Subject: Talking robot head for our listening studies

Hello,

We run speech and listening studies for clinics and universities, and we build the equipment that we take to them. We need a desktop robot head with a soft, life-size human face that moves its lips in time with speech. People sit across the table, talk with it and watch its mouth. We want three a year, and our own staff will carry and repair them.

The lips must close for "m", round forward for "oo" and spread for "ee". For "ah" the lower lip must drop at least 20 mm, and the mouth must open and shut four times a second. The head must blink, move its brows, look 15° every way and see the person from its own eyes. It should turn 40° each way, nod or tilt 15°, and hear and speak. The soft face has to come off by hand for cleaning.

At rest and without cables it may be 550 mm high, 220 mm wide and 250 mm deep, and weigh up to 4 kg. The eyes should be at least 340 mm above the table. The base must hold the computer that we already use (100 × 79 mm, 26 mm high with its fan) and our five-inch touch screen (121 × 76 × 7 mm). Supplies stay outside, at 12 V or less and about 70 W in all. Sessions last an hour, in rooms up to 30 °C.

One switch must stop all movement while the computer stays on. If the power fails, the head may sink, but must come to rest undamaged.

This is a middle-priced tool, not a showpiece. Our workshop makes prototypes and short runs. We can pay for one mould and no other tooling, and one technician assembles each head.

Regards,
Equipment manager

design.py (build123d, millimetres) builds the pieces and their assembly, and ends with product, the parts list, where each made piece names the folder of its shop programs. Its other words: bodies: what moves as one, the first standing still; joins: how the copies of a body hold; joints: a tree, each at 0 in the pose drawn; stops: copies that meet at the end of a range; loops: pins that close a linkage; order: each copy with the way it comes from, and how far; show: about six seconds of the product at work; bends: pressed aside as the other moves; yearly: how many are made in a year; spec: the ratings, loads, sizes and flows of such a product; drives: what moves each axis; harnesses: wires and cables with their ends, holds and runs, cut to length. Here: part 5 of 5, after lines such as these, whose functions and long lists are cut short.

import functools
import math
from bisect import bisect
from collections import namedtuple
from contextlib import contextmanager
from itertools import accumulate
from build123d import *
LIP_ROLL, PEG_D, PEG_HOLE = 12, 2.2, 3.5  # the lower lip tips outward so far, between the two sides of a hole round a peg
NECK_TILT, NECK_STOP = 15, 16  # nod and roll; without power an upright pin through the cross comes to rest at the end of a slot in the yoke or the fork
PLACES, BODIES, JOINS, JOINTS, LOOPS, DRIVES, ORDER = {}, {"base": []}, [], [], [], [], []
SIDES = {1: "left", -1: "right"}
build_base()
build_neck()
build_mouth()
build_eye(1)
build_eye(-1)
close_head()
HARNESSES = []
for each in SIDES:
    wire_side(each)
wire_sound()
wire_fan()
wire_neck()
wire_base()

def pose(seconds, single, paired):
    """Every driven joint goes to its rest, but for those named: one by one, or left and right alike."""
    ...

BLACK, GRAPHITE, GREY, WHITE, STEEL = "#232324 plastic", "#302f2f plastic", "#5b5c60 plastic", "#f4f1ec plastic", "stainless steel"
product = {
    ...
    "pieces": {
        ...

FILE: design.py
        "Heat-set insert M2.5": {"bought": "INSERT M2.5x4"},
        "Lock nut": {"bought": "ISO10511 M3"},
        "Screw M3x20": {"bought": "ISO4762 M3x20"},
        "Screw M2x10 with thread lock": {"bought": "ISO4762 M2x10"},
        "Frame screw": {"bought": "ISO7380 M4x8", "finish": "blackened steel"},
        "Screw M3x6": {"bought": "ISO7380 M3x6"},
        "Screw M3x8": {"bought": "ISO7380 M3x8"},
        "Screw M3x10": {"bought": "ISO7380 M3x10", "finish": STEEL},
        "Screw M3x12 with thread lock": {"bought": "ISO4762 M3x12"},
        "Screw M2.5x6": {"bought": "ISO4762 M2.5x6"},
        "Screw M2x6 with thread lock": {"bought": "ISO4762 M2x6"},
        "Tapping screw 2x6.5": {"bought": "TAPPING 2x6.5"},
        "Tapping screw 2x12": {"bought": "TAPPING 2x12"},
        "Tapping screw 2.9x16": {"bought": "TAPPING 2.9x16"},
    },
    "bodies": BODIES,
    "joins": JOINS,
    # Each range is all that its joint does. Together the controller keeps nod and roll within a cone of 20 degrees, and the lips from pressing further than shut
    # The linkages of both lips and both corners are free at every mix of their servos' ranges
    "joints": JOINTS,
    "stops": [{"joint": "lower lip holder", "at": at, "between": ["Lower lip holder-1", "Lower lip arm-1"]} for at in (0, LIP_ROLL)]
    + [{"joint": joint, "at": way * NECK_STOP, "between": ["Neck stop pin-1", slotted]} for joint, slotted in (("neck pitch", "Neck yoke-1"), ("neck roll", "Neck fork-1")) for way in (1, -1)],
    # Each patch of stretch mesh lies round a corner's socket, and goes where the holder takes it
    "bends": [[f"Corner mesh-{k}", other] for k, name in enumerate(SIDES.values(), 1) for other in (f"{name.capitalize()} corner holder-1", f"Corner connector-{k}", f"Magnet 4x4-{k}")],
    "loops": LOOPS,
    "drives": DRIVES,
    "harnesses": HARNESSES,
    "order": ORDER,
    "show": [
        # it finds its listener
        pose(1, {"neck yaw": -28, "neck pitch": -8}, {"eye yaw": -16, "eye pitch": -8, "upper lid": -6, "inner brow": -10, "outer brow": -12}),
        # "ah"
        pose(0.6, {"neck yaw": -28, "neck pitch": -12, "jaw": 15, "upper lip lift horn": -4, "lower lip lift horn": -3}, {"upper lid": -6, "inner brow": -10, "outer brow": -12}),
        # "m", with a blink
        pose(0.5, {"neck yaw": -12, "upper lip lift horn": 4, "lower lip lift horn": -8}, {"upper lid": 31, "lower lid": -8}),
        # "oo"
        pose(0.8, {"neck yaw": 10, "neck roll": 12, "jaw": 7, "upper lip push horn": -2, "upper lip tilt horn": 8, "lower lip push horn": 10, "lower lip lift horn": -7}, {"corner draw horn": -18, "eye yaw": 14}),
        # "ee"
        pose(0.8, {"neck yaw": 30, "jaw": 3}, {"corner draw horn": 22, "corner lift horn": -12, "outer brow": -8}),
        # "oh"
        pose(0.7, {"neck yaw": 15, "neck roll": -12, "jaw": 14, "lower lip lift horn": -3}, {"corner draw horn": -12, "corner lift horn": 10, "eye yaw": -14, "inner brow": -8}),
        # it nods, and rests
        pose(0.8, {"neck pitch": 13}, {"eye pitch": -13, "inner brow": 4}),
        pose(0.8, {}, {}),
    ],
    # The 70 W are those of two supplies, 12 V and 5 V
    "spec": {"size": [187, 219, 494], "volts": 12, "watts": 70, "grams": 3300},
}
